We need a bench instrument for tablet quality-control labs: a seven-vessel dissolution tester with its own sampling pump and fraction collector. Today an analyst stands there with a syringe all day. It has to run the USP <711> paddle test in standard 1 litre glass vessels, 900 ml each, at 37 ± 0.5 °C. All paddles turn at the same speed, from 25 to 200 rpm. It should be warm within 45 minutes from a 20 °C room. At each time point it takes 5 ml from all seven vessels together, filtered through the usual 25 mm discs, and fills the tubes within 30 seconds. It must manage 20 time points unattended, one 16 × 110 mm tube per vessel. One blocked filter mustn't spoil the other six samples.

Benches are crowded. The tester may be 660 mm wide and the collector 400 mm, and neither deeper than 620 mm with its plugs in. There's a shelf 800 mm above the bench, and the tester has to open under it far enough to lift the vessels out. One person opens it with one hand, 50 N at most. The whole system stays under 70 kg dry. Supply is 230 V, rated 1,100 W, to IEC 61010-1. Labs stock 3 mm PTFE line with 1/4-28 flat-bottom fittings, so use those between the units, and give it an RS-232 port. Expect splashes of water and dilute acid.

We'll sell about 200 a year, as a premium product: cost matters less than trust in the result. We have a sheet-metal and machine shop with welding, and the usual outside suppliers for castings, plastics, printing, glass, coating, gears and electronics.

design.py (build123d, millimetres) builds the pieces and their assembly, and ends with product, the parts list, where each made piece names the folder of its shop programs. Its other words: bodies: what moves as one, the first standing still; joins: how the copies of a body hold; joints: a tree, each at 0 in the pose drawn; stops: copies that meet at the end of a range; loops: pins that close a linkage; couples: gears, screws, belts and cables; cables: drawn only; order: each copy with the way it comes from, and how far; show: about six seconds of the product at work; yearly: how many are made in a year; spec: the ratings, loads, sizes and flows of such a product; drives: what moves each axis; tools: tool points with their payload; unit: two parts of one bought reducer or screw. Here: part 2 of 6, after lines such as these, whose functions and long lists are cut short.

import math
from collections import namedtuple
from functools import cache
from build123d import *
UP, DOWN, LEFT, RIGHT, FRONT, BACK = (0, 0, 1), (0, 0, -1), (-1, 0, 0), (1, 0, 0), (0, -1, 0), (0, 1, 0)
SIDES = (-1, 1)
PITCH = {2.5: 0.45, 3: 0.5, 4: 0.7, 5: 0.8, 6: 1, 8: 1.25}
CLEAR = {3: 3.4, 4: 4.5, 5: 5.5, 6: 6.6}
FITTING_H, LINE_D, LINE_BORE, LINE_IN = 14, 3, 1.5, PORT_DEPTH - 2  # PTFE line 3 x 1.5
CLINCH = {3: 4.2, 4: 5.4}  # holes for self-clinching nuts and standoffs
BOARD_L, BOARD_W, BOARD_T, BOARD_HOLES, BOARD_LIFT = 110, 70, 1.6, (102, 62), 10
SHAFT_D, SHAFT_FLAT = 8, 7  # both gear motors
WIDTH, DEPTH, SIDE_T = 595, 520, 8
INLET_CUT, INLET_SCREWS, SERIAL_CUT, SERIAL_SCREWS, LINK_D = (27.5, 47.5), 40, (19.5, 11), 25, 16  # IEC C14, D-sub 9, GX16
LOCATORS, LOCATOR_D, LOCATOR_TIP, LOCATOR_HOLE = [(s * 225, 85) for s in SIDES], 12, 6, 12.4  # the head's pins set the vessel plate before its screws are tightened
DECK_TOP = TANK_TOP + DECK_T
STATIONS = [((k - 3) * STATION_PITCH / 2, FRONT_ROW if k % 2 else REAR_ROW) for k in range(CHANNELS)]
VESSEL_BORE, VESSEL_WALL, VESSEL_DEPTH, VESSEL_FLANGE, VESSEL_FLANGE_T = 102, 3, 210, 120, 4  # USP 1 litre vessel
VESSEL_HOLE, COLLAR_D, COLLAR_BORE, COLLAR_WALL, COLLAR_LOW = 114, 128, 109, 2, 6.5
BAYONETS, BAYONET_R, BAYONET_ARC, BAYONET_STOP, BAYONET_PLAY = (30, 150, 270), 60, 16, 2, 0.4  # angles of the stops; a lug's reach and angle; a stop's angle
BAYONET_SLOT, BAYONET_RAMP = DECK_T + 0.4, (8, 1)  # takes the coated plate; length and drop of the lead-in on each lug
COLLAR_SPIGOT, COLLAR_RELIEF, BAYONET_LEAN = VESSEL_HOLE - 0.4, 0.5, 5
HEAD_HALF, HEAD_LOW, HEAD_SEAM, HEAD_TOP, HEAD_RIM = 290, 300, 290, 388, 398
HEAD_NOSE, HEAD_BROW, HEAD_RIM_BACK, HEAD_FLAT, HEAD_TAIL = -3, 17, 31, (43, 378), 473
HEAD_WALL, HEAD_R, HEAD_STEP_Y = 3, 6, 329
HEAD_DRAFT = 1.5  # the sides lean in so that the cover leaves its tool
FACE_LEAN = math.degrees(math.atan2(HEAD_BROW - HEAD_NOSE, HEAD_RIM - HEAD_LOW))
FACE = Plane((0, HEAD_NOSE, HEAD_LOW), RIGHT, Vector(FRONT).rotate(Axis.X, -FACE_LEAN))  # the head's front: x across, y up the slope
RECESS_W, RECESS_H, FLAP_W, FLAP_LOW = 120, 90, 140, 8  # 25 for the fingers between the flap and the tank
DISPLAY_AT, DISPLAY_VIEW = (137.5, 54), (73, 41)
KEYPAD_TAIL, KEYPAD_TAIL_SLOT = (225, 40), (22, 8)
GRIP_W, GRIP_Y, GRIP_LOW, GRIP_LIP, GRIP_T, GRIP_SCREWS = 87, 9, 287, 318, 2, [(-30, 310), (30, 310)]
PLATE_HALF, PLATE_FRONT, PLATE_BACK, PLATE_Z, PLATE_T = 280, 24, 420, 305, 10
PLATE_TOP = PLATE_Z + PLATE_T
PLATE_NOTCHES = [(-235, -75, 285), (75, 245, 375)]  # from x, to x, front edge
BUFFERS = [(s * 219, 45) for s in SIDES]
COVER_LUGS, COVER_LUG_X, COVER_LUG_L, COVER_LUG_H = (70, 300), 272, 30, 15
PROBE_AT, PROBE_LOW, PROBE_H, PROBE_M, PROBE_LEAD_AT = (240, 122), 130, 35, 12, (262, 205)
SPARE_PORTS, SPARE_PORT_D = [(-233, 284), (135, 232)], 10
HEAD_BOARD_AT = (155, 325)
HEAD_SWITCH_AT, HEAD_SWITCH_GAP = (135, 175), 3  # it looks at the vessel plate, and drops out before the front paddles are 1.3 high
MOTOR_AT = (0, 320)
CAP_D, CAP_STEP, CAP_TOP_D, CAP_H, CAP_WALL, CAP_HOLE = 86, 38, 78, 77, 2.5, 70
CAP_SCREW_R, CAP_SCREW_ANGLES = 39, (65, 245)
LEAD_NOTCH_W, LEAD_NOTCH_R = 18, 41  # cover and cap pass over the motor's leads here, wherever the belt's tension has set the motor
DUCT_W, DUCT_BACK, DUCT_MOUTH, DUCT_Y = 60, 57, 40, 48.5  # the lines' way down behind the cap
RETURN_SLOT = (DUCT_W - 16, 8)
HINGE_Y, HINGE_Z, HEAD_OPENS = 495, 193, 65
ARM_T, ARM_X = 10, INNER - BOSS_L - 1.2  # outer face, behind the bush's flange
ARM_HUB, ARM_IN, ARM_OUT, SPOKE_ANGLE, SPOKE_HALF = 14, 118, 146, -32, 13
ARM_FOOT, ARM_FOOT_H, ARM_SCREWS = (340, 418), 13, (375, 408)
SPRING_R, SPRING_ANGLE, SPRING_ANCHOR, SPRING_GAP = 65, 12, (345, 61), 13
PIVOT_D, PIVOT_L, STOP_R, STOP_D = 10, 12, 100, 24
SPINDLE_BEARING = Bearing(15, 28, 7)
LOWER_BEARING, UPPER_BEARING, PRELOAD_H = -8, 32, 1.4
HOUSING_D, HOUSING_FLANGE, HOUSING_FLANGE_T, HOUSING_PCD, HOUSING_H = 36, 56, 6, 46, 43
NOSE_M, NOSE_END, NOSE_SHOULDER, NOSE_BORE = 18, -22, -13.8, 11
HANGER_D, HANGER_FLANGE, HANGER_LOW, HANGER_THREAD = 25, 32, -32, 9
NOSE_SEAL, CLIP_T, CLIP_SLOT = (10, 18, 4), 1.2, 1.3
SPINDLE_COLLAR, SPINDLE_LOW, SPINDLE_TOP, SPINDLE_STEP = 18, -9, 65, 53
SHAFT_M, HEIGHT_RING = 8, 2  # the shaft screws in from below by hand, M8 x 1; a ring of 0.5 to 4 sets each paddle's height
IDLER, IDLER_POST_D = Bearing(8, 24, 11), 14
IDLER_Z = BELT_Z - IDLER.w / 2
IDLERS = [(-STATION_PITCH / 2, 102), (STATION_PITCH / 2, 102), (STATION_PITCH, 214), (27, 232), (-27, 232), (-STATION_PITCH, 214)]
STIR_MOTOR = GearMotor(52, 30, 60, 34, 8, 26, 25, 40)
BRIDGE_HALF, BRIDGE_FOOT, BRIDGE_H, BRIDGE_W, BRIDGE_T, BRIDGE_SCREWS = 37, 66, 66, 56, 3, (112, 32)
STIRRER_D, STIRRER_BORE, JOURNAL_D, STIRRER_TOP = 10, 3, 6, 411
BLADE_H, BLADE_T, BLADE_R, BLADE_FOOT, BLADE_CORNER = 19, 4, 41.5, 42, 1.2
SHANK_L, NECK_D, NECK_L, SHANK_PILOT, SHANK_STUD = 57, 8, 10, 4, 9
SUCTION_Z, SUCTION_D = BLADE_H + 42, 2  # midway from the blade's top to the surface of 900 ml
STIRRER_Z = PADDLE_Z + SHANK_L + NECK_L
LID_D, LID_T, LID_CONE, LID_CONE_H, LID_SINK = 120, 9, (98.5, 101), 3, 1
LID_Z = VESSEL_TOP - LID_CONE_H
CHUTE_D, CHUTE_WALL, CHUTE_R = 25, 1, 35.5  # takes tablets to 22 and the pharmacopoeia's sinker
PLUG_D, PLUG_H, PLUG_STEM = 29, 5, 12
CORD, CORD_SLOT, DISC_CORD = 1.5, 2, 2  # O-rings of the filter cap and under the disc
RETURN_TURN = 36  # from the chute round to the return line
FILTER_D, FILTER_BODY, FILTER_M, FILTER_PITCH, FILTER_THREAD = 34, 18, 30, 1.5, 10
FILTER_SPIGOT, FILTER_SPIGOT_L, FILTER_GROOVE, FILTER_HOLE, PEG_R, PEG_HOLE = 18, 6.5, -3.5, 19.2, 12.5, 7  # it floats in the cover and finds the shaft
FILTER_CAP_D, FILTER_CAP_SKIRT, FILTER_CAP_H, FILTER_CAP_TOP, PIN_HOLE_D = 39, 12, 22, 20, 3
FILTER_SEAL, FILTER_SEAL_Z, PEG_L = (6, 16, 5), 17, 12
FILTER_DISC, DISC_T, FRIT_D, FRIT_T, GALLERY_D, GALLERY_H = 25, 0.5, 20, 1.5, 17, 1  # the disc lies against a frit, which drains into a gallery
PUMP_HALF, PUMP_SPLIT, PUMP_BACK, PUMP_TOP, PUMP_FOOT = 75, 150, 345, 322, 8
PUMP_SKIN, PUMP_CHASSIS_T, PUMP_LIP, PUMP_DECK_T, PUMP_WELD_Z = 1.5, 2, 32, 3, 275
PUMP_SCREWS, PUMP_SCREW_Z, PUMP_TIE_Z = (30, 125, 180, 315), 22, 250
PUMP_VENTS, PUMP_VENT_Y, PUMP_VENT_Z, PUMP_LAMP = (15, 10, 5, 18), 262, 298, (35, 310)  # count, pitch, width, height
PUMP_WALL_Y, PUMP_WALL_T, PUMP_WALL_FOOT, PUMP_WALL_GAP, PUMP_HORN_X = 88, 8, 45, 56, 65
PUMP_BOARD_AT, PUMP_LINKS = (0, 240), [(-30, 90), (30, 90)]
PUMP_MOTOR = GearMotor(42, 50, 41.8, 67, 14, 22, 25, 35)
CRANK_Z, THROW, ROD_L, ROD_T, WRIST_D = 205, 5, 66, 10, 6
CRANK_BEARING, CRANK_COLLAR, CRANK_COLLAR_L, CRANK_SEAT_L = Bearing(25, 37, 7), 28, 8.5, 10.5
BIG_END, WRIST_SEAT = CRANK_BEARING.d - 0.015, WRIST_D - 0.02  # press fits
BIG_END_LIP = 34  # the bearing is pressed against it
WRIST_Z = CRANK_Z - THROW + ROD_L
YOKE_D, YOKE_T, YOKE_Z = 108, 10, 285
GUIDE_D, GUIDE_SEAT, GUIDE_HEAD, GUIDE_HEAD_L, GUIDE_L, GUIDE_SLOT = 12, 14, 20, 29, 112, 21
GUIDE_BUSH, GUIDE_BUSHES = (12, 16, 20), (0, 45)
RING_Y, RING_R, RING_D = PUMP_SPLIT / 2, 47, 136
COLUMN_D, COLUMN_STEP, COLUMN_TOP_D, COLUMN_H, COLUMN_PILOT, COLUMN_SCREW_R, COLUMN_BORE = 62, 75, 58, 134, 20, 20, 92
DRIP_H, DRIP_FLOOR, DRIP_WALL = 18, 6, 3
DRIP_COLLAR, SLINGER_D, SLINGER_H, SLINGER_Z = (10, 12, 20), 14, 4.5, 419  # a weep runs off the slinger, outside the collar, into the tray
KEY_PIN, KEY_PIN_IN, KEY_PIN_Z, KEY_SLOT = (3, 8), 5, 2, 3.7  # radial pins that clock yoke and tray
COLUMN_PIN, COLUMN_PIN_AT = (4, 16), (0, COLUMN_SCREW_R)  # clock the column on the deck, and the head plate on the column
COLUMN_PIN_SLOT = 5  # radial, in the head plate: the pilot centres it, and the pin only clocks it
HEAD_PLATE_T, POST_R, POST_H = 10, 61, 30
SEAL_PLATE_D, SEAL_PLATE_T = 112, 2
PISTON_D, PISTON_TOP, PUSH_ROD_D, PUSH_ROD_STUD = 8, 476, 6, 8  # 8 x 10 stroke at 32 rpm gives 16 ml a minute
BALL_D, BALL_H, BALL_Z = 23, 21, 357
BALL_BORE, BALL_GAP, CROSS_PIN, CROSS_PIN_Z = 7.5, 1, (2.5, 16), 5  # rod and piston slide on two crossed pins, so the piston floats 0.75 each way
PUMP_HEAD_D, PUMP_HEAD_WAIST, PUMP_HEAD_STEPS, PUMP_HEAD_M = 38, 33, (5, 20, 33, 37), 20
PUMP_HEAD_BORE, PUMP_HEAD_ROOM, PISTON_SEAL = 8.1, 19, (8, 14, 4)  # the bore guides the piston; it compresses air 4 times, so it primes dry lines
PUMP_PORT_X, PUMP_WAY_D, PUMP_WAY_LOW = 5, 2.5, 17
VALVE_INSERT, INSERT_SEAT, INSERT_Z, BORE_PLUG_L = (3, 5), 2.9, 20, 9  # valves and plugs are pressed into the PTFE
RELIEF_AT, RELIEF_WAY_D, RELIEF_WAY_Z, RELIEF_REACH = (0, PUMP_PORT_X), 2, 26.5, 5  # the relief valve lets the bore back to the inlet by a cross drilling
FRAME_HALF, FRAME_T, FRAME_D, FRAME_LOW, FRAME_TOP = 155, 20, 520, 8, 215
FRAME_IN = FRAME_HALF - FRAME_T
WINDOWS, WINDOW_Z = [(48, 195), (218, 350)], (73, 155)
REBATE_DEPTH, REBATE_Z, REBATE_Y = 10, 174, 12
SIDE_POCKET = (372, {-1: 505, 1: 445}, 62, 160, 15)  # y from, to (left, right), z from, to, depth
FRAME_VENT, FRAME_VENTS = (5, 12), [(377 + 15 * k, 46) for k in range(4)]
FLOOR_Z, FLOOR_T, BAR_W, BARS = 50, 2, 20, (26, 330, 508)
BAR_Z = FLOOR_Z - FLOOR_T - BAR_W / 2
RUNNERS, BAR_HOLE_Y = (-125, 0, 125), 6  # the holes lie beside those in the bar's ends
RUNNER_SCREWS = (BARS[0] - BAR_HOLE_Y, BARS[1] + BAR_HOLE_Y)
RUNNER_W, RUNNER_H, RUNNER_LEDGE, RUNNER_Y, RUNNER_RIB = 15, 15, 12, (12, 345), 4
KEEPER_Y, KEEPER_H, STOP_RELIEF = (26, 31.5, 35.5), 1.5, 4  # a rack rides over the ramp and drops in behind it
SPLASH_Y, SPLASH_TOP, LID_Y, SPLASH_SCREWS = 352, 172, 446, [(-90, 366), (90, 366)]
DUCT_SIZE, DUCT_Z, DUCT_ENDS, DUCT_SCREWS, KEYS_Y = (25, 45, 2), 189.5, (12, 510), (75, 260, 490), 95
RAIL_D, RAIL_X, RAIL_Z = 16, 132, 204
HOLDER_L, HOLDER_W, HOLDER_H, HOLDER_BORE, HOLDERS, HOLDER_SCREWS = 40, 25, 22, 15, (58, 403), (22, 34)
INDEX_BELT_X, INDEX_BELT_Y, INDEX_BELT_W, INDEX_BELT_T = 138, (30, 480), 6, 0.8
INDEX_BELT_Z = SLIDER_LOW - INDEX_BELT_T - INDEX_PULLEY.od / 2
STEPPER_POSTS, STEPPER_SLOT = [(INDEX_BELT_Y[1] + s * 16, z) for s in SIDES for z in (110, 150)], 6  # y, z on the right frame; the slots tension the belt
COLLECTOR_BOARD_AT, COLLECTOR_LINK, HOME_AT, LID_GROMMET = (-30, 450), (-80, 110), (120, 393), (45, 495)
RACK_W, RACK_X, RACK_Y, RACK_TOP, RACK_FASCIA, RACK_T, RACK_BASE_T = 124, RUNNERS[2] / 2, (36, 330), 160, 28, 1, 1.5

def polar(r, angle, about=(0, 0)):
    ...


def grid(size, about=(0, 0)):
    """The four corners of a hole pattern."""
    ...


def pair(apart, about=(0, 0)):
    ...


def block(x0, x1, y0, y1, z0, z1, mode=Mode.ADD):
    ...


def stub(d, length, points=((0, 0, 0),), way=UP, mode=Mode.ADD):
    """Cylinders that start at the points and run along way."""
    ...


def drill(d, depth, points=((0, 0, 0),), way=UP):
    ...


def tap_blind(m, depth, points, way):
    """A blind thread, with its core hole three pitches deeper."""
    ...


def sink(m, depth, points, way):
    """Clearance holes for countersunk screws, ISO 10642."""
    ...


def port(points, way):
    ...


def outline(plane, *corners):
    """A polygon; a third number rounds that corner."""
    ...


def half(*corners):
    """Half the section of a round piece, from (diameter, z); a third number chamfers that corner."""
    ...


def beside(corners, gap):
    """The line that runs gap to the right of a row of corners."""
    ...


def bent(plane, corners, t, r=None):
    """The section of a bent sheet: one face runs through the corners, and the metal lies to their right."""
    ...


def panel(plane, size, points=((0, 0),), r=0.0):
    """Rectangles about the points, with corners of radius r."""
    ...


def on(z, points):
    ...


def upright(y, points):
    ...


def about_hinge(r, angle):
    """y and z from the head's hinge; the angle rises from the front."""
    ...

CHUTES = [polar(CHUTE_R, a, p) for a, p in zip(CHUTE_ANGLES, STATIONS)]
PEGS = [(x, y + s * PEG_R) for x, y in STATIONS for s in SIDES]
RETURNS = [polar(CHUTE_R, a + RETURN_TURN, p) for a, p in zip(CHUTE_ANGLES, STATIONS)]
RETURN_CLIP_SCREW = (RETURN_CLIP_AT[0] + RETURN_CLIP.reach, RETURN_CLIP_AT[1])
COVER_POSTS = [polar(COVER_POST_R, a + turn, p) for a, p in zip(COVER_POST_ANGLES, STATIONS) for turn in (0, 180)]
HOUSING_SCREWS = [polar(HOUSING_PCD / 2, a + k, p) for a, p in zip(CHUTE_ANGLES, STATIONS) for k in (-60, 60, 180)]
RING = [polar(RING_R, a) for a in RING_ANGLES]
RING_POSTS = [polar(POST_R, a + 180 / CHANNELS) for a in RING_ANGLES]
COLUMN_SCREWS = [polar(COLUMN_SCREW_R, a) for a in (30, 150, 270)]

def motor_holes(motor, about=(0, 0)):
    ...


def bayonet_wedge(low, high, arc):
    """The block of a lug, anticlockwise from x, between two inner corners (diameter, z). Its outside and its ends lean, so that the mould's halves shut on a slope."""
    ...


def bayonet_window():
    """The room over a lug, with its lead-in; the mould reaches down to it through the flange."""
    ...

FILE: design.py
def make_vessel_collar():  # a bayonet that centres the vessel and holds it down in the bath; it locks the way the paddle turns
    top, rim, r = COLLAR_WALL + VESSEL_FLANGE_T, COLLAR_D - 2 * COLLAR_WALL, COLLAR_WALL / 2
    root, lug = COLLAR_SPIGOT / 2, COLLAR_SPIGOT - COLLAR_WALL
    with BuildPart() as collar:
        revolve(outline(Plane.XZ, (COLLAR_BORE / 2, -COLLAR_LOW), (root - 0.1, -COLLAR_LOW), (root, COLLAR_RELIEF, r), (root + 2 * r, COLLAR_RELIEF, r), (root + 2 * r + COLLAR_RELIEF, 0),  # the root's radius lies in a relief, clear of the plate's edge
                        (COLLAR_D / 2, 0), (COLLAR_D / 2 - 0.1, top), (rim / 2 + 0.1, top), (rim / 2, COLLAR_WALL, r), (COLLAR_BORE / 2 + 0.15, COLLAR_WALL, r + COLLAR_WALL)), Axis.Z)
        with PolarLocations(0, len(BAYONETS), BAYONETS[0] - BAYONET_ARC):
            add(bayonet_wedge((lug, -BAYONET_SLOT - COLLAR_WALL), (lug, r), BAYONET_ARC + BAYONET_STOP))  # lug and stop
            add(bayonet_window(), mode=Mode.SUBTRACT)
    return collar.part


# ================================================================ tester: head
def head_side(z, wall=0.0):
    return HEAD_HALF - wall - (z - HEAD_LOW) * math.tan(math.radians(HEAD_DRAFT))


@cache
def head_body(wall=0.0):
    """The head's skin, or with wall the room inside it; both run on below the trim line."""
    low, high = HEAD_SEAM - 30, HEAD_RIM + 10
    nose = HEAD_NOSE - (HEAD_LOW - low) * math.tan(math.radians(FACE_LEAN))
    tail = HEAD_TAIL + (HEAD_SEAM - low) * (HEAD_TAIL - HEAD_FLAT[1]) / (HEAD_TOP - HEAD_SEAM)
    profile = [(nose, low), (HEAD_BROW, HEAD_RIM), (HEAD_RIM_BACK, HEAD_RIM), (HEAD_FLAT[0], HEAD_TOP), (HEAD_FLAT[1], HEAD_TOP), (tail, low)]
    with BuildPart() as body:
        extrude(outline(Plane.YZ, *beside(profile, wall)), WIDTH, both=True)
        sides = [(s * head_side(z, wall), z) for s, z in ((-1, low + 10), (1, low + 10), (1, high), (-1, high))]
        extrude(outline(Plane.XZ, *sides), DEPTH, both=True, mode=Mode.INTERSECT)
        valley = Vector(0, HEAD_FLAT[0], HEAD_TOP)
        fillet(body.edges().sort_by_distance(valley)[0], HEAD_R + wall)
        fillet([e for e in body.edges() if e.center().Z > HEAD_SEAM and (e.center() - valley).length > 1.5 * HEAD_R], HEAD_R - wall)
    return body.part


def lead_notch(plane):
    """The way of the motor's leads, backward from the motor's axis."""
    return panel(plane, (LEAD_NOTCH_W, LEAD_NOTCH_R), [(0, LEAD_NOTCH_R / 2)], 4)


def make_head_cover():
    with BuildPart() as cover:
        add(head_body())
        add(head_body(HEAD_WALL), mode=Mode.SUBTRACT)
        block(-WIDTH, WIDTH, -DEPTH, 2 * DEPTH, 0, HEAD_SEAM, Mode.SUBTRACT)
        block(-WIDTH, WIDTH, -DEPTH, HEAD_STEP_Y, 0, HEAD_LOW, Mode.SUBTRACT)
        through = 2 * HEAD_WALL
        drill(FILTER_HOLE, through, on(HEAD_TOP, STATIONS), DOWN)
        drill(PEG_HOLE, through, on(HEAD_TOP, PEGS), DOWN)
        drill(CHUTE_D + 1, through, on(HEAD_TOP, CHUTES), DOWN)
        drill(CAP_HOLE, through, on(HEAD_TOP, [MOTOR_AT]), DOWN)
        extrude(lead_notch(Plane((*MOTOR_AT, HEAD_TOP))), through, DOWN, mode=Mode.SUBTRACT)
        drill(CLEAR[3], through, on(HEAD_TOP, CAP_SCREWS), DOWN)
        drill(PROBE_M + 0.5, through, on(HEAD_TOP, [PROBE_AT]), DOWN)
        drill(7, through, on(HEAD_TOP, [PROBE_LEAD_AT]), DOWN)
        drill(SPARE_PORT_D, through, on(HEAD_TOP, SPARE_PORTS), DOWN)
        extrude(panel(Plane.XY.offset(HEAD_TOP), RETURN_SLOT, [(MOTOR_AT[0], MOTOR_AT[1] + DUCT_Y)], 4), through, DOWN, mode=Mode.SUBTRACT)  # return lines
        for size, place, r in FACE_WINDOWS:
            extrude(panel(FACE, size, [place], r), HEAD_WALL + 1, both=True, mode=Mode.SUBTRACT)
    return cover.part


CAP_SCREWS = [polar(CAP_SCREW_R, a, MOTOR_AT) for a in CAP_SCREW_ANGLES]
FACE_WINDOWS = [((RECESS_W, RECESS_H + 10), (0, RECESS_H / 2 - 5), 3), (DISPLAY_VIEW, DISPLAY_AT, 3), (KEYPAD_TAIL_SLOT, KEYPAD_TAIL, 4)]


def make_recess_plate():
    with BuildPart() as plate:
        extrude(panel(Plane.XY, (FLAP_W, RECESS_H + 1 - FLAP_LOW), [(0, (RECESS_H + 1 + FLAP_LOW) / 2)], 2), HEAD_WALL, DOWN)
    return plate.part


def make_cover_lug():
    wall = lambda z: head_side(PLATE_TOP + z, HEAD_WALL) - COVER_LUG_X
    with BuildPart() as lug:
        extrude(outline(Plane.XZ, (-10, 0), (wall(0), 0), (wall(COVER_LUG_H), COVER_LUG_H), (-10, COVER_LUG_H)), COVER_LUG_L / 2, both=True)
        drill(3.3, COVER_LUG_H)
    return lug.part


def make_motor_cap():
    with BuildPart() as cap:
        revolve(half((0, 0), (CAP_D, 0), (CAP_D, CAP_STEP, 1.5), (CAP_TOP_D, CAP_STEP), (CAP_TOP_D, CAP_H), (0, CAP_H)), Axis.Z)
        fillet(cap.edges().group_by(Axis.Z)[-1], 3)
        extrude(panel(Plane.XY, (DUCT_W, DUCT_BACK - 15), [(0, (DUCT_BACK + 15) / 2)], 4), CAP_H - 3)
        inside = CAP_TOP_D - 2 * CAP_WALL
        revolve(half((0, 0), (CAP_HOLE, 0), (CAP_HOLE, 12), (CAP_D - 2 * CAP_WALL, 12), (CAP_D - 2 * CAP_WALL, CAP_STEP - CAP_WALL), (inside, CAP_STEP - CAP_WALL),
                     (inside, CAP_H - CAP_WALL), (0, CAP_H - CAP_WALL)), Axis.Z, mode=Mode.SUBTRACT)
        block(CAP_WALL - DUCT_W / 2, DUCT_W / 2 - CAP_WALL, CAP_D / 2 + 0.5, DUCT_BACK - CAP_WALL, 0, CAP_H, Mode.SUBTRACT)
        block(5 - DUCT_W / 2, DUCT_W / 2 - 5, DUCT_Y, DUCT_BACK, 0, DUCT_MOUTH, Mode.SUBTRACT)
        extrude(lead_notch(Plane.XY), CAP_H - 3 - CAP_WALL, mode=Mode.SUBTRACT)
        drill(2.3, 12, on(0, [polar(CAP_SCREW_R, a) for a in CAP_SCREW_ANGLES]))
    return cap.part


def make_grip():  # the fingers go in under the flap and lift by its lip
    face = PLATE_FRONT - GRIP_T
    with BuildPart() as grip:
        extrude(bent(Plane.YZ, [(face, GRIP_LOW), (face, GRIP_LIP), (GRIP_Y, GRIP_LIP)], GRIP_T), GRIP_W / 2, both=True)
        drill(CLEAR[4], GRIP_T, upright(face, GRIP_SCREWS), BACK)
    return grip.part


def make_locating_pin():  # its cone follows the head's swing
    shank, end = DECK_TOP - PLATE_Z, DECK_TOP - PLATE_Z - 2 * (LOCATOR_D - LOCATOR_TIP)
    with BuildPart() as pin:
        revolve(half((0, end), (LOCATOR_TIP, end), (LOCATOR_D, shank), (LOCATOR_D, 0), *stud(6, 0, PLATE_T)), Axis.Z)
        drill(4, LOCATOR_D, [(-LOCATOR_D / 2, 0, shank / 2)], RIGHT)  # for a tommy bar
    return pin.part


def make_drive_plate():
    corners = [(-PLATE_HALF, PLATE_FRONT, 8), (PLATE_HALF, PLATE_FRONT, 8), (PLATE_HALF, PLATE_BACK, 8)]
    for left, right, front in PLATE_NOTCHES[::-1]:
        corners += [(right, PLATE_BACK, 3), (right, front, 12), (left, front, 12), (left, PLATE_BACK, 3)]
    with BuildPart() as plate:
        extrude(outline(Plane.XY, *corners, (-PLATE_HALF, PLATE_BACK, 8)), PLATE_T, DOWN)
        for d, points in PLATE_HOLES + PLATE_THREADS:
            drill(d, PLATE_T, on(0, points), DOWN)
        port(on(0, RETURNS), DOWN)
        tap_blind(4, 10, GRIP_THREADS, BACK)
    return plate.part


PLATE_HOLES = [
    (HOUSING_D, STATIONS), (CHUTE_D + 0.1, CHUTES), (4.5, HOUSING_SCREWS), (LINE_D + 0.2, RETURNS), (CLEAR[6], [(s * (ARM_X - ARM_T / 2), y) for s in SIDES for y in ARM_SCREWS]),
    (4.5, [(s * COVER_LUG_X, y) for s in SIDES for y in COVER_LUGS]), (CLEAR[6], [PROBE_AT]), (8.2, [HEAD_SWITCH_AT])]
PLATE_THREADS = [(8, IDLERS), (6, BUFFERS + LOCATORS), (5, [*grid(BRIDGE_SCREWS, MOTOR_AT), RETURN_CLIP_SCREW]), (4, COVER_POSTS), (3, grid(BOARD_HOLES, HEAD_BOARD_AT))]
GRIP_THREADS = [(x, PLATE_FRONT, z - PLATE_TOP) for x, z in GRIP_SCREWS]


def make_hinge_arm():  # about the hinge
    top, y0, y1 = PLATE_Z - HINGE_Z, ARM_FOOT[0] - HINGE_Y, ARM_FOOT[1] - HINGE_Y
    pin, spoke = about_hinge(SPRING_R, SPRING_ANGLE), 180 - SPOKE_ANGLE
    with BuildPart() as arm:
        with BuildSketch(Plane.YZ):
            Circle(ARM_OUT)
            Circle(ARM_IN, mode=Mode.SUBTRACT)
            Polygon(polar(SPOKE_HALF, spoke + 90), polar(2 * ARM_OUT, spoke, polar(SPOKE_HALF, spoke + 90)), (-2 * ARM_OUT, top), (y1, top), (y1, 0), align=None, mode=Mode.INTERSECT)
            Rectangle(ARM_IN + 5, 2 * SPOKE_HALF, rotation=spoke, align=(Align.MIN, Align.CENTER))
            Circle(ARM_HUB)
            with Locations((pin[0] / 2, pin[1] / 2)):
                SlotCenterToCenter(SPRING_R, 24, rotation=-SPRING_ANGLE)
            Polygon((0, 0), pin, polar(SPRING_R + 10, spoke), align=None)
            with Locations((y0, top - ARM_FOOT_H)):
                Rectangle(y1 - y0, ARM_FOOT_H, align=(Align.MIN, Align.MIN))
        extrude(amount=ARM_T / 2, both=True)
        drill(PIVOT_D + 2, ARM_T, [(-ARM_T / 2, 0, 0)], RIGHT)
        drill(8, ARM_T, [(-ARM_T / 2, *pin)], RIGHT)  # M8
        tap_blind(6, ARM_FOOT_H, [(0, y - HINGE_Y, top) for y in ARM_SCREWS], DOWN)
    return arm.part


def make_spindle_housing():
    seat, floor, groove = SPINDLE_BEARING.d, LOWER_BEARING - PRELOAD_H, UPPER_BEARING + SPINDLE_BEARING.w
    with BuildPart() as housing:
        revolve(half(
            (NOSE_BORE, NOSE_END), (NOSE_M, NOSE_END, 0.6), (NOSE_M, NOSE_SHOULDER - 2), (NOSE_M - 1.5, NOSE_SHOULDER - 2), (NOSE_M - 1.5, NOSE_SHOULDER),  # M18 x 1
            (HOUSING_D - 0.04, NOSE_SHOULDER, 0.5), (HOUSING_D - 0.04, 0), (HOUSING_FLANGE, 0, 0.5), (HOUSING_FLANGE, HOUSING_FLANGE_T, 0.5),
            (HOUSING_D, HOUSING_FLANGE_T), (HOUSING_D, HOUSING_H, 0.5), (seat, HOUSING_H, 0.5), (seat, groove + CLIP_SLOT), (29.4, groove + CLIP_SLOT), (29.4, groove), (seat, groove),  # DIN 472
            (seat, floor), (22, floor), (22, floor - 1.5), (NOSE_BORE, floor - 1.5)), Axis.Z)
        drill(4, HOUSING_FLANGE_T, on(0, [polar(HOUSING_PCD / 2, a) for a in (-60, 60, 180)]))  # M4
        drill(CHUTE_D + 1, HOUSING_FLANGE_T, [(CHUTE_R, 0, 0)])  # the chute passes
    return housing.part


def make_lid_hanger():  # sheathes the housing's nose, carries lid and seal, and unscrews by hand
    ledge, thread, seal = LID_Z - LID_SINK - PLATE_TOP, NOSE_SHOULDER - HANGER_THREAD, HANGER_LOW + NOSE_SEAL[2]
    with BuildPart() as hanger:
        revolve(half((NOSE_SEAL[1], HANGER_LOW, 0.5), (HANGER_FLANGE, HANGER_LOW, 0.5), (HANGER_FLANGE, ledge), (HANGER_D, ledge), (HANGER_D, NOSE_SHOULDER, 0.5), (NOSE_M, NOSE_SHOULDER),  # M18 x 1
                     (NOSE_M, thread), (NOSE_M - 1, thread), (NOSE_M - 1, thread - 2), (NOSE_BORE, thread - 2), (NOSE_BORE, seal), (NOSE_SEAL[1], seal)), Axis.Z)
    return hanger.part


def make_spindle(stock=0.0):  # stock: left on the bearing seats for grinding
    d, collar = SPINDLE_BEARING.bore + 0.01 + stock, LOWER_BEARING + SPINDLE_BEARING.w  # k5
    with BuildPart() as spindle:
        revolve(half((STIRRER_D, SPINDLE_LOW, 0.5), (d, SPINDLE_LOW, 0.5), (d, collar), (SPINDLE_COLLAR, collar), (SPINDLE_COLLAR, UPPER_BEARING), (d, UPPER_BEARING),
                     (d, SPINDLE_TOP, 0.5), (SHAFT_M, SPINDLE_TOP), (SHAFT_M, SPINDLE_STEP), (STIRRER_D, SPINDLE_STEP)), Axis.Z)  # M8 x 1 and 10 H7
    return spindle.part


def make_height_ring():
    with BuildPart() as ring:
        stub(STIRRER_D - 0.2, HEIGHT_RING)
        drill(SHAFT_M + 0.1, HEIGHT_RING)
    return ring.part


SHAFT_STEP = PLATE_TOP + SPINDLE_STEP - HEIGHT_RING - STIRRER_Z
SHAFT_THREAD = (SHAFT_STEP + HEIGHT_RING, PLATE_TOP + SPINDLE_TOP - 2 - STIRRER_Z)


def make_stirrer_shaft():
    d, top, (start, end) = STIRRER_D - 0.01, STIRRER_TOP - STIRRER_Z, SHAFT_THREAD  # h6
    with BuildPart() as shaft:
        revolve(half((STIRRER_BORE, 0), (d, 0, 0.3), (d, SHAFT_STEP, 0.2), (SHAFT_M - 1.5, SHAFT_STEP), (SHAFT_M - 1.5, start), (SHAFT_M, start), (SHAFT_M, end, 0.6),  # M8 x 1
                     (JOURNAL_D, end), (JOURNAL_D, top, 0.8), (STIRRER_BORE, top)), Axis.Z)
        drill(NECK_D, SHANK_PILOT)  # H7, centres the paddle
        tap_blind(6, SHANK_PILOT + SHANK_STUD + 2, [(0, 0, 0)], UP)
    return shaft.part


def stud(m, z, length, way=1):
    """Corners of a threaded end on a shoulder at z: relief, thread, chamfer and end face."""
    relief = round(m - 1.5 * PITCH[m], 1)
    return [(relief, z), (relief, z + 2 * way), (m, z + 2 * way), (m, z + length * way, 0.6), (0, z + length * way)]


def make_paddle_shank():
    neck, d = SHANK_L + NECK_L + SHANK_PILOT, NECK_D - 0.02
    with BuildPart() as shank:
        revolve(half((0, 0), (STIRRER_D, 0, 0.3), (STIRRER_D, SHANK_L), (d, SHANK_L), (d, neck, 0.3), *stud(6, neck, SHANK_STUD)), Axis.Z)
        block(-STIRRER_D, STIRRER_D, -BLADE_T / 2, BLADE_T / 2, 0, BLADE_H, Mode.SUBTRACT)
        drill(SUCTION_D, neck + SHANK_STUD - SUCTION_Z + 2, [(0, 0, neck + SHANK_STUD)], DOWN)
        drill(SUCTION_D, NECK_D, [(0, -NECK_D / 2, SUCTION_Z)], BACK)
    return shank.part


def make_paddle_blade():
    with BuildPart() as blade:
        with BuildSketch(Plane.XZ) as shape:
            with Locations((0, math.sqrt(BLADE_R**2 - (BLADE_FOOT / 2) ** 2))):
                Circle(BLADE_R)
            Rectangle(2 * BLADE_R, BLADE_H, align=(Align.CENTER, Align.MIN), mode=Mode.INTERSECT)
            fillet(shape.vertices().group_by(Axis.Y)[-1], BLADE_CORNER)
        extrude(amount=BLADE_T / 2, both=True)
    return blade.part


def make_vessel_lid():  # its cone leads it into the vessel; its weight lays the brim on the flange
    with BuildPart() as lid:
        revolve(half((HANGER_D + 0.2, 0, 0.5), (LID_CONE[0], 0), (LID_CONE[1], LID_CONE_H), (LID_D, LID_CONE_H, 0.5),
                     (LID_D, LID_T, 1), (HANGER_D + 0.2, LID_T, 0.5)), Axis.Z)
        drill(CHUTE_D + 0.5, LID_T, [(CHUTE_R, 0, 0)])
        drill(LINE_D + 0.2, LID_T, on(0, [polar(CHUTE_R, RETURN_TURN)]))
    return lid.part


CHUTE_L = HEAD_TOP - LID_Z


def make_tablet_chute():
    with BuildPart() as chute:
        stub(CHUTE_D, CHUTE_L)
        drill(CHUTE_D - 2 * CHUTE_WALL, CHUTE_L)
    return chute.part


def make_chute_plug():  # lies loose in the chute; the fingertips take it under its brim
    stem = CHUTE_D - 2 * CHUTE_WALL - 0.4
    with BuildPart() as plug:
        revolve(half((0, -PLUG_STEM), (stem, -PLUG_STEM, 1), (stem, 0), (CHUTE_D, 0), (CHUTE_D, PLUG_H / 2), (PLUG_D, PLUG_H / 2), (PLUG_D, PLUG_H, 0.5), (0, PLUG_H)), Axis.Z)
    return plug.part


def make_filter_base():
    top, seal, bore, neck = FILTER_BODY + FILTER_THREAD, FILTER_SEAL[1], JOURNAL_D + 0.1, FILTER_M - 2
    with BuildPart() as base:
        revolve(half((bore, -FILTER_SPIGOT_L, 1), (FILTER_SPIGOT, -FILTER_SPIGOT_L, 0.5), (FILTER_SPIGOT, FILTER_GROOVE - CLIP_SLOT), (17, FILTER_GROOVE - CLIP_SLOT), (17, FILTER_GROOVE),  # DIN 471
                     (FILTER_SPIGOT, FILTER_GROOVE), (FILTER_SPIGOT, 0), (FILTER_D, 0, 1.5), (FILTER_D, FILTER_BODY), (neck, FILTER_BODY), (neck, FILTER_BODY + CORD_SLOT),
                     (FILTER_M, FILTER_BODY + CORD_SLOT), (FILTER_M, top, 0.8), (FILTER_DISC + 0.2, top),  # M30 x 1.5
                     (FILTER_DISC + 0.2, top - DISC_CORD), (seal, top - DISC_CORD, 0.5), (seal, FILTER_SEAL_Z), (bore, FILTER_SEAL_Z)), Axis.Z)  # the disc's thickness squeezes the O-ring under its rim
        tap_blind(3, PEG_L + 1, [(0, s * PEG_R, 0) for s in SIDES], UP)  # two screws' heads keep it from turning
    return base.part


DOME_WAY = Vector(0, FILTER_CAP_H - FILTER_CAP_SKIRT, (FILTER_CAP_TOP - FILTER_CAP_D) / 2).normalized()
PIN_HOLE_AT = Vector(0, -(FILTER_CAP_D + FILTER_CAP_TOP) / 4, (FILTER_CAP_SKIRT + FILTER_CAP_H) / 2)


def make_filter_cap():
    mouth, frit, seat = FILTER_M + 0.4, FILTER_THREAD + FRIT_T, FRIT_D - 0.15  # the mouth squeezes the O-ring by a fifth, and the frit is pressed in
    with BuildPart() as cap:
        revolve(half((mouth, 0, 0.3), (FILTER_CAP_D, 0, 1), (FILTER_CAP_D, FILTER_CAP_SKIRT), (FILTER_CAP_TOP, FILTER_CAP_H), (LINE_BORE, FILTER_CAP_H),
                     (LINE_BORE, frit + GALLERY_H), (GALLERY_D, frit + GALLERY_H), (GALLERY_D, frit), (seat, frit), (seat, FILTER_THREAD), (mouth, FILTER_THREAD),
                     (mouth, FILTER_THREAD - 2.5), (FILTER_M, FILTER_THREAD - 2.5), (FILTER_M, CORD_SLOT), (mouth, CORD_SLOT)), Axis.Z)  # M30 x 1.5
        port([(0, 0, FILTER_CAP_H)], DOWN)
        drill(PIN_HOLE_D, PIN_HOLE_D + 1, [PIN_HOLE_AT - DOME_WAY], DOME_WAY)  # for a pin spanner
    return cap.part


def make_idler_post():
    seat = IDLER_Z - PLATE_TOP
    with BuildPart() as post:
        revolve(half(*stud(8, 0, PLATE_T, -1)[::-1], (IDLER_POST_D, 0, 0.5), (IDLER_POST_D, seat - 2), (11, seat - 0.5), (11, seat), (IDLER.bore, seat),
                     (IDLER.bore, seat + IDLER.w - 0.5, 0.3), (0, seat + IDLER.w - 0.5)), Axis.Z)
        tap_blind(5, 11, [(0, 0, seat + IDLER.w - 0.5)], DOWN)
        drill(4, IDLER_POST_D, [(-IDLER_POST_D / 2, 0, 20)], RIGHT)  # for a tommy bar
    return post.part


def make_motor_bridge():  # its slots tension the belt
    top = BRIDGE_H + BRIDGE_T
    with BuildPart() as bridge:
        section = [(BRIDGE_FOOT, 0), (BRIDGE_HALF, 0), (BRIDGE_HALF, BRIDGE_H), (-BRIDGE_HALF, BRIDGE_H), (-BRIDGE_HALF, 0), (-BRIDGE_FOOT, 0)]
        extrude(bent(Plane.XZ, section, BRIDGE_T), BRIDGE_W / 2, both=True)
        drill(STIR_MOTOR.boss + 0.3, BRIDGE_T, [(0, 0, top)], DOWN)
        drill(CLEAR[4], BRIDGE_T, on(top, motor_holes(STIR_MOTOR)), DOWN)
        extrude(panel(Plane.XY, (CLEAR[5], 11), grid(BRIDGE_SCREWS), CLEAR[5] / 2), BRIDGE_T, mode=Mode.SUBTRACT)
    return bridge.part


def make_drive_board():
    with BuildPart() as board:
        extrude(panel(Plane.XY, (BOARD_L, BOARD_W), r=2), BOARD_T)
        drill(3.2, BOARD_T, on(0, grid(BOARD_HOLES)))
    return board.part


def make_controller_board():
    return make_drive_board()


# ================================================================ pump
PUMP_IN = PUMP_HALF - PUMP_SKIN
PUMP_FLOOR = PUMP_FOOT + PUMP_CHASSIS_T
PUMP_REAR = PUMP_BACK - 2
PUMP_UNDER = PUMP_TOP - PUMP_DECK_T
PUMP_WALL_MID = PUMP_WALL_Y + PUMP_WALL_T / 2

def make_pump_chassis():
    t = PUMP_CHASSIS_T
    neck = PUMP_IN - 3 * t
    with BuildPart() as chassis:
        section = [(PUMP_IN, PUMP_LIP), (PUMP_IN, PUMP_FOOT), (-PUMP_IN, PUMP_FOOT), (-PUMP_IN, PUMP_LIP)]
        extrude(bent(Plane.XZ.offset(-5), section, t), PUMP_REAR - 13, BACK)
        extrude(bent(Plane.YZ, [(PUMP_REAR, PUMP_LIP), (PUMP_REAR, PUMP_FOOT), (PUMP_SPLIT, PUMP_FOOT)], t), neck, both=True)
        extrude(panel(Plane.XZ.offset(-PUMP_REAR), (2 * PUMP_IN - 1, PUMP_UNDER - PUMP_LIP), [(0, (PUMP_UNDER + PUMP_LIP) / 2)], 2), t, FRONT)
        for s in SIDES:
            drill(CLINCH[4], t, [(s * PUMP_IN, y, PUMP_SCREW_Z) for y in PUMP_SCREWS], (-s, 0, 0))
        drill(CLEAR[5], t, on(PUMP_FOOT, pair(2 * PUMP_WALL_FOOT, (0, PUMP_WALL_MID))))
        drill(CLINCH[3], t, on(PUMP_FOOT, grid(BOARD_HOLES, PUMP_BOARD_AT)))
        drill(LINK_D + 0.2, t, upright(PUMP_REAR, PUMP_LINKS), FRONT)
    return chassis.part


def make_pump_front():
    with BuildPart() as front:
        section = [(PUMP_HALF, PUMP_SPLIT), (PUMP_HALF, 0), (-PUMP_HALF, 0), (-PUMP_HALF, PUMP_SPLIT)]
        extrude(bent(Plane.XY.offset(PUMP_FOOT), section, PUMP_SKIN), PUMP_UNDER - PUMP_FOOT, UP)
        drill(CLEAR[4], 2 * PUMP_HALF, [(-PUMP_HALF, y, PUMP_SCREW_Z) for y in PUMP_SCREWS[:2]] + [(-PUMP_HALF, PUMP_WALL_MID, PUMP_TIE_Z)], RIGHT)
    return front.part


def make_pump_hood():
    count, pitch, wide, high = PUMP_VENTS
    with BuildPart() as hood:
        section = [(-PUMP_HALF, PUMP_FOOT), (-PUMP_HALF, PUMP_TOP), (PUMP_HALF, PUMP_TOP), (PUMP_HALF, PUMP_WELD_Z)]
        extrude(bent(Plane.XZ.offset(-PUMP_SPLIT - 0.5), section, PUMP_SKIN), PUMP_BACK - PUMP_SPLIT - 0.5, BACK)
        vents = [(PUMP_VENT_Y + (k - (count - 1) / 2) * pitch, PUMP_VENT_Z) for k in range(count)]
        extrude(panel(Plane.YZ, (wide, high), vents, wide / 2), PUMP_HALF, both=True, mode=Mode.SUBTRACT)
        drill(CLEAR[4], 2 * PUMP_HALF, [(-PUMP_HALF, y, PUMP_SCREW_Z) for y in PUMP_SCREWS[2:]], RIGHT)
        drill(12.2, PUMP_SKIN, on(PUMP_TOP, [PUMP_LAMP]), DOWN)
    return hood.part


def make_pump_side():  # the hood is too deep to be bent in one
    with BuildPart() as side:
        block(PUMP_IN, PUMP_HALF, PUMP_SPLIT + 0.5, PUMP_BACK, PUMP_FOOT, PUMP_WELD_Z)
        drill(CLEAR[4], PUMP_SKIN, [(PUMP_IN, y, PUMP_SCREW_Z) for y in PUMP_SCREWS[2:]], RIGHT)
    return side.part


def make_pump_deck():
    with BuildPart() as deck:
        extrude(panel(Plane.XY, (2 * PUMP_HALF + 2, PUMP_SPLIT + 2), [(0, -1)], 2), PUMP_DECK_T, DOWN)
        drill(GUIDE_D + 2, PUMP_DECK_T, way=DOWN)
        drill(PUSH_ROD_D + 3, PUMP_DECK_T, on(0, RING), DOWN)
        drill(COLUMN_PIN[0] + 0.1, PUMP_DECK_T, on(0, [COLUMN_PIN_AT]), DOWN)
        drill(CLEAR[5], PUMP_DECK_T, on(0, COLUMN_SCREWS), DOWN)
        sink(4, PUMP_DECK_T, on(0, pair(2 * PUMP_HORN_X, (0, PUMP_WALL_MID - RING_Y))), DOWN)
    return deck.part


def make_pump_wall():
    foot, gap = PUMP_IN - 7, YOKE_Z - 8
    right = [(foot, PUMP_FLOOR), (foot, PUMP_LIP + 4, 2), (PUMP_IN, PUMP_LIP + 4), (PUMP_IN, PUMP_UNDER), (PUMP_WALL_GAP, PUMP_UNDER), (PUMP_WALL_GAP, gap, 5)]
    with BuildPart() as wall:
        extrude(outline(Plane.XZ, *right, *[(-c[0], *c[1:]) for c in right[::-1]]), PUMP_WALL_T / 2, both=True)
        extrude(panel(Plane.XZ, (90, 110), [(0, 100)], 12), PUMP_WALL_T, both=True, mode=Mode.SUBTRACT)
        drill(PUMP_MOTOR.boss + 0.2, PUMP_WALL_T, [(0, -PUMP_WALL_T / 2, CRANK_Z)], BACK)
        sink(4, PUMP_WALL_T, upright(-PUMP_WALL_T / 2, motor_holes(PUMP_MOTOR, (0, CRANK_Z))), BACK)
        tap_blind(5, 12, on(PUMP_FLOOR, pair(2 * PUMP_WALL_FOOT)), UP)
        tap_blind(4, 11, on(PUMP_UNDER, pair(2 * PUMP_HORN_X)), DOWN)
        for s in SIDES:
            tap_blind(4, 8, [(s * PUMP_IN, 0, PUMP_TIE_Z)], (-s, 0, 0))
    return wall.part


def make_eccentric():  # the motor's shaft lies at x = THROW
    end, groove, seat = CRANK_COLLAR_L + CRANK_SEAT_L, CRANK_COLLAR_L + CRANK_BEARING.w, CRANK_BEARING.bore + 0.015
    with BuildPart() as eccentric:
        revolve(half((0, 0), (CRANK_COLLAR, 0, 0.5), (CRANK_COLLAR, CRANK_COLLAR_L), (seat, CRANK_COLLAR_L), (seat, groove), (23.9, groove), (23.9, groove + CLIP_SLOT),  # DIN 471
                     (seat, groove + CLIP_SLOT), (seat, end, 0.5), (0, end)), Axis.Z)
        drill(SHAFT_D, end, [(THROW, 0, 0)])
        drill(5, CRANK_COLLAR / 2 + THROW, [(THROW, 0, CRANK_COLLAR_L / 2)], LEFT)  # M5
    return eccentric.part


def make_connecting_rod():
    with BuildPart() as rod:
        with BuildSketch():
            Circle(CRANK_BEARING.d / 2 + 7)
            with Locations((ROD_L / 2, 0)):
                SlotCenterToCenter(ROD_L, 18)
        extrude(amount=ROD_T / 2, both=True)
        drill(BIG_END_LIP, ROD_T, [(0, 0, -ROD_T / 2)])
        drill(BIG_END, ROD_T, [(0, 0, -CRANK_BEARING.w / 2)])
        drill(WRIST_D + 4, ROD_T, [(ROD_L, 0, -ROD_T / 2)])
    return rod.part


def make_guide_rod():
    with BuildPart() as rod:
        revolve(half((0, -GUIDE_HEAD_L), (GUIDE_HEAD, -GUIDE_HEAD_L, 0.5), (GUIDE_HEAD, 0), (GUIDE_SEAT + 0.04, 0), (GUIDE_SEAT + 0.04, YOKE_T, 0.5),
                     (GUIDE_D - 0.04, YOKE_T), (GUIDE_D - 0.04, GUIDE_L, 1), (0, GUIDE_L)), Axis.Z)
        block(-GUIDE_HEAD, GUIDE_HEAD, -ROD_T / 2 - 0.25, ROD_T / 2 + 0.25, -GUIDE_HEAD_L, GUIDE_SLOT - GUIDE_HEAD_L, Mode.SUBTRACT)
        drill(WRIST_SEAT, GUIDE_HEAD, [(0, -GUIDE_HEAD / 2, WRIST_Z - YOKE_Z)], BACK)
        drill(KEY_PIN[0], KEY_PIN_IN + 1, [(GUIDE_SEAT / 2 + 1, 0, KEY_PIN_Z)], LEFT)
    return rod.part


def key_slot(bore):
    """A slot for a radial pin, in the underside of a ring."""
    extrude(panel(Plane.XY, (10, KEY_PIN[0]), [(bore / 2, 0)], KEY_PIN[0] / 2), KEY_SLOT, mode=Mode.SUBTRACT)


def make_yoke():
    with BuildPart() as yoke:
        revolve(half((GUIDE_SEAT, 0, 0.5), (YOKE_D, 0, 0.5), (YOKE_D, YOKE_T, 0.5), (GUIDE_SEAT, YOKE_T)), Axis.Z)
        drill(5, YOKE_T, on(0, RING))  # M5
        key_slot(GUIDE_SEAT)
    return yoke.part


PUSH_ROD_L = BALL_Z - BALL_GAP - YOKE_Z - YOKE_T
PISTON_L, PISTON_TAIL = PISTON_TOP - BALL_Z - BALL_GAP, BALL_H / 2 + 0.5
CROSS_HOLE, CROSS_HOLE_Z = CROSS_PIN[0] + 0.1, CROSS_PIN_Z - BALL_GAP


def make_push_rod():  # a tommy bar in its cross hole screws it home
    with BuildPart() as rod:
        revolve(half(*stud(5, 0, PUSH_ROD_STUD, -1)[::-1], (PUSH_ROD_D, 0), (PUSH_ROD_D, PUSH_ROD_L, 0.5), (0, PUSH_ROD_L)), Axis.Z)
        drill(CROSS_HOLE, PUSH_ROD_D, [(-PUSH_ROD_D / 2, 0, PUSH_ROD_L - CROSS_HOLE_Z)], RIGHT)
    return rod.part


def make_ball_coupling():
    with BuildPart() as ball:
        Sphere(BALL_D / 2)
        Box(BALL_D + 1, BALL_D + 1, BALL_H, mode=Mode.INTERSECT)
        drill(BALL_BORE, BALL_H, [(0, 0, -BALL_H / 2)])
        drill(CROSS_PIN[0], BALL_D, [(-BALL_D / 2, 0, -CROSS_PIN_Z)], RIGHT)
        drill(CROSS_PIN[0], BALL_D, [(0, -BALL_D / 2, CROSS_PIN_Z)], BACK)
    return ball.part


def make_piston():
    with BuildPart() as piston:
        revolve(half((0, 0), (PUSH_ROD_D, 0, 0.5), (PUSH_ROD_D, PISTON_TAIL), (PISTON_D, PISTON_TAIL, 0.5), (PISTON_D, PISTON_L, 0.8), (0, PISTON_L)), Axis.Z)
        drill(CROSS_HOLE, PUSH_ROD_D, [(0, -PUSH_ROD_D / 2, CROSS_HOLE_Z)], BACK)
    return piston.part


COLUMN_PIN_IN = (COLUMN_PIN[1] - PUMP_DECK_T, COLUMN_PIN[1] / 2)


def make_column():
    with BuildPart() as column:
        revolve(half((GUIDE_BUSH[1], 0, 0.5), (COLUMN_D, 0, 0.5), (COLUMN_D, COLUMN_STEP), (COLUMN_TOP_D - 0.5, COLUMN_STEP),
                     (COLUMN_TOP_D - 0.5, COLUMN_H, 0.5), (COLUMN_PILOT - 0.05, COLUMN_H), (COLUMN_PILOT - 0.05, COLUMN_H + 6, 0.5),
                     (0, COLUMN_H + 6), (0, COLUMN_BORE), (GUIDE_BUSH[1] - 2, COLUMN_BORE), (GUIDE_BUSH[1] - 2, GUIDE_BUSHES[1] + GUIDE_BUSH[2]), (GUIDE_BUSH[1], GUIDE_BUSHES[1] + GUIDE_BUSH[2])), Axis.Z)
        tap_blind(5, 12, on(0, COLUMN_SCREWS), UP)
        tap_blind(5, 12, on(COLUMN_H, COLUMN_SCREWS), DOWN)
        drill(COLUMN_PIN[0], COLUMN_PIN_IN[0], on(0, [COLUMN_PIN_AT]))
        drill(COLUMN_PIN[0], COLUMN_PIN_IN[1], on(COLUMN_H, [COLUMN_PIN_AT]), DOWN)
        drill(KEY_PIN[0], KEY_PIN_IN + 1, [(COLUMN_TOP_D / 2 + 1, 0, COLUMN_STEP + KEY_PIN_Z)], LEFT)
    return column.part


def make_drip_tray():  # its collars and inner rim are as high as each other, so that it would spill over the outer wall
    (bore, d, high), rim = DRIP_COLLAR, COLUMN_TOP_D + 2 * DRIP_WALL
    with BuildPart() as tray:
        revolve(half((COLUMN_TOP_D, 0, 0.5), (RING_D, 0, 0.5), (RING_D, DRIP_H, 0.5), (RING_D - 2 * DRIP_WALL, DRIP_H, 0.5), (RING_D - 2 * DRIP_WALL, DRIP_FLOOR),
                     (rim, DRIP_FLOOR), (rim, high, 0.5), (COLUMN_TOP_D, high, 0.5)), Axis.Z)
        stub(d, high, on(0, RING))
        drill(bore, high, on(0, RING))
        key_slot(COLUMN_TOP_D)
    return tray.part


def make_seal_plate():  # keeps the pistons' seals in their heads
    with BuildPart() as plate:
        stub(SEAL_PLATE_D, SEAL_PLATE_T)
        drill(COLUMN_PILOT + 0.3, SEAL_PLATE_T)
        drill(PISTON_D + 1.2, SEAL_PLATE_T, on(0, RING))
        drill(COLUMN_PIN[0] + 0.1, SEAL_PLATE_T, on(0, [COLUMN_PIN_AT]))
        drill(CLEAR[5], SEAL_PLATE_T, on(0, COLUMN_SCREWS))
    return plate.part


def make_head_plate():
    with BuildPart() as plate:
        revolve(half((COLUMN_PILOT, 0, 0.5), (RING_D, 0, 0.5), (RING_D, HEAD_PLATE_T, 0.5), (COLUMN_PILOT, HEAD_PLATE_T)), Axis.Z)
        drill(PUMP_HEAD_M, HEAD_PLATE_T, on(0, RING))  # M20 x 1
        extrude(panel(Plane.XY, (COLUMN_PIN[0], COLUMN_PIN_SLOT), [COLUMN_PIN_AT], COLUMN_PIN[0] / 2), HEAD_PLATE_T, mode=Mode.SUBTRACT)
        drill(4, HEAD_PLATE_T, on(0, RING_POSTS))  # M4
        drill(CLEAR[5], HEAD_PLATE_T, on(0, COLUMN_SCREWS))
    return plate.part


INSERTS = [*pair(2 * PUMP_PORT_X)[::-1], RELIEF_AT]  # inlet, outlet, relief
RELIEF_WAY = (Vector(INSERTS[0]) - Vector(RELIEF_AT)).normalized()
RELIEF_MOUTH = Vector(*RELIEF_AT, RELIEF_WAY_Z) - RELIEF_WAY * (RELIEF_REACH + BORE_PLUG_L + 2)
RELIEF_WAY_L = (Vector(*INSERTS[0], RELIEF_WAY_Z) - RELIEF_MOUTH).length


def make_pump_head():
    foot, waist, shoulder, top = PUMP_HEAD_STEPS
    low = -HEAD_PLATE_T
    with BuildPart() as head:
        revolve(half((PISTON_SEAL[1], low, 0.3), (PUMP_HEAD_M, low, 0.6), (PUMP_HEAD_M, -2), (PUMP_HEAD_M - 1.5, -2), (PUMP_HEAD_M - 1.5, 0), (PUMP_HEAD_D, 0, 0.5), (PUMP_HEAD_D, foot),  # M20 x 1
                     (PUMP_HEAD_WAIST, foot), (PUMP_HEAD_WAIST, waist), (PUMP_HEAD_D, waist), (PUMP_HEAD_D, shoulder), (PUMP_HEAD_D - 8, top), (0, top), (0, PUMP_HEAD_ROOM),
                     (PUMP_HEAD_BORE, PUMP_HEAD_ROOM), (PUMP_HEAD_BORE, low + PISTON_SEAL[2]), (PISTON_SEAL[1], low + PISTON_SEAL[2])), Axis.Z)
        port(on(top, INSERTS[:2]), DOWN)
        drill(INSERT_SEAT, top - INSERT_Z, on(top, INSERTS), DOWN)
        drill(PUMP_WAY_D, top - PUMP_WAY_LOW, on(top, INSERTS), DOWN)
        drill(INSERT_SEAT, BORE_PLUG_L + 2, [RELIEF_MOUTH], RELIEF_WAY)
        drill(RELIEF_WAY_D, RELIEF_WAY_L, [RELIEF_MOUTH], RELIEF_WAY)
    return head.part


def make_bore_plug():  # shuts the relief valve's bore and the cross drilling, both on the suction side
    with BuildPart() as plug:
        revolve(half((0, 0), (VALVE_INSERT[0], 0, 0.3), (VALVE_INSERT[0], BORE_PLUG_L), (0, BORE_PLUG_L)), Axis.Z)
    return plug.part


# ================================================================ collector
def frame_side(s):
    """A side frame, with its outer face on x = 0; s is 1 on the right."""
    inward, inner, (y0, y1, z0, z1, deep) = (-s, 0, 0), Plane.YZ.offset(-s * FRAME_T), SIDE_POCKET
    with BuildPart() as side:
        extrude(panel(Plane.YZ, (FRAME_D, FRAME_TOP - FRAME_LOW), [(FRAME_D / 2, (FRAME_TOP + FRAME_LOW) / 2)], 2), FRAME_T, inward)
        for front, back in WINDOWS:
            extrude(panel(Plane.YZ, (back - front, WINDOW_Z[1] - WINDOW_Z[0]), [((front + back) / 2, sum(WINDOW_Z) / 2)], 2), FRAME_T, inward, mode=Mode.SUBTRACT)
        extrude(panel(inner, (2 * FRAME_D, 100), [(REBATE_Y + FRAME_D, REBATE_Z + 50)], 8), REBATE_DEPTH, (s, 0, 0), mode=Mode.SUBTRACT)  # rail and belt lie in it
        extrude(panel(inner, (y1[s] - y0, z1 - z0), [((y0 + y1[s]) / 2, (z0 + z1) / 2)], 10), deep, (s, 0, 0), mode=Mode.SUBTRACT)
        sink(5, FRAME_T, [(0, y, BAR_Z) for y in BARS] + [(0, y, RAIL_Z) for y in HOLDER_SCREW_Y], inward)
        if s > 0:
            drill(5, FRAME_T, [(0, INDEX_BELT_Y[0], INDEX_BELT_Z)], inward)  # M5
            tap_blind(4, 8, [(-FRAME_T, *p) for p in STEPPER_POSTS], RIGHT)
        else:
            drill(4, FRAME_T, [(0, y, DUCT_Z) for y in DUCT_SCREWS], inward)  # M4
            drill(12, FRAME_T, [(0, KEY_LEAD_Y, DUCT_Z)], inward)
            extrude(panel(Plane.YZ, FRAME_VENT, FRAME_VENTS, FRAME_VENT[0] / 2), FRAME_T, inward, mode=Mode.SUBTRACT)
    return side.part


HOLDER_SCREW_Y = [y + s * d for s, y in zip(SIDES, HOLDERS) for d in HOLDER_SCREWS]
KEY_LEAD_Y = 468


def make_left_frame():
    return frame_side(-1)


def make_right_frame():
    return frame_side(1)


def make_cross_bar():
    with BuildPart() as bar:
        Box(2 * FRAME_IN, BAR_W, BAR_W)
        for s in SIDES:
            tap_blind(5, 12, [(s * FRAME_IN, 0, 0)], (-s, 0, 0))
        drill(4, BAR_W, [(x, -BAR_HOLE_Y, BAR_W / 2) for x in RUNNERS], DOWN)  # M4
    return bar.part


def make_collector_floor():
    with BuildPart() as floor:
        extrude(bent(Plane.YZ, [(0, FRAME_LOW + 2), (0, FLOOR_Z), (FRAME_D - FLOOR_T - 0.5, FLOOR_Z)], FLOOR_T), FRAME_IN - 0.2, both=True)
        drill(CLEAR[4], FLOOR_T, on(FLOOR_Z, [(x, y) for x in RUNNERS for y in RUNNER_SCREWS] + SPLASH_SCREWS), DOWN)
        drill(CLINCH[3], FLOOR_T, on(FLOOR_Z, grid(BOARD_HOLES, COLLECTOR_BOARD_AT)), DOWN)
    return floor.part


RACK_STOP = RACK_Y[1] + 0.2
LEDGE = [(RUNNER_Y[0], RUNNER_LEDGE), *zip(KEEPER_Y, (RUNNER_LEDGE, RUNNER_LEDGE + KEEPER_H, RUNNER_LEDGE)), (RACK_STOP, RUNNER_LEDGE)]
RUNNER_HEADS = list(zip(RUNNER_SCREWS, (RUNNER_LEDGE, RUNNER_H)))
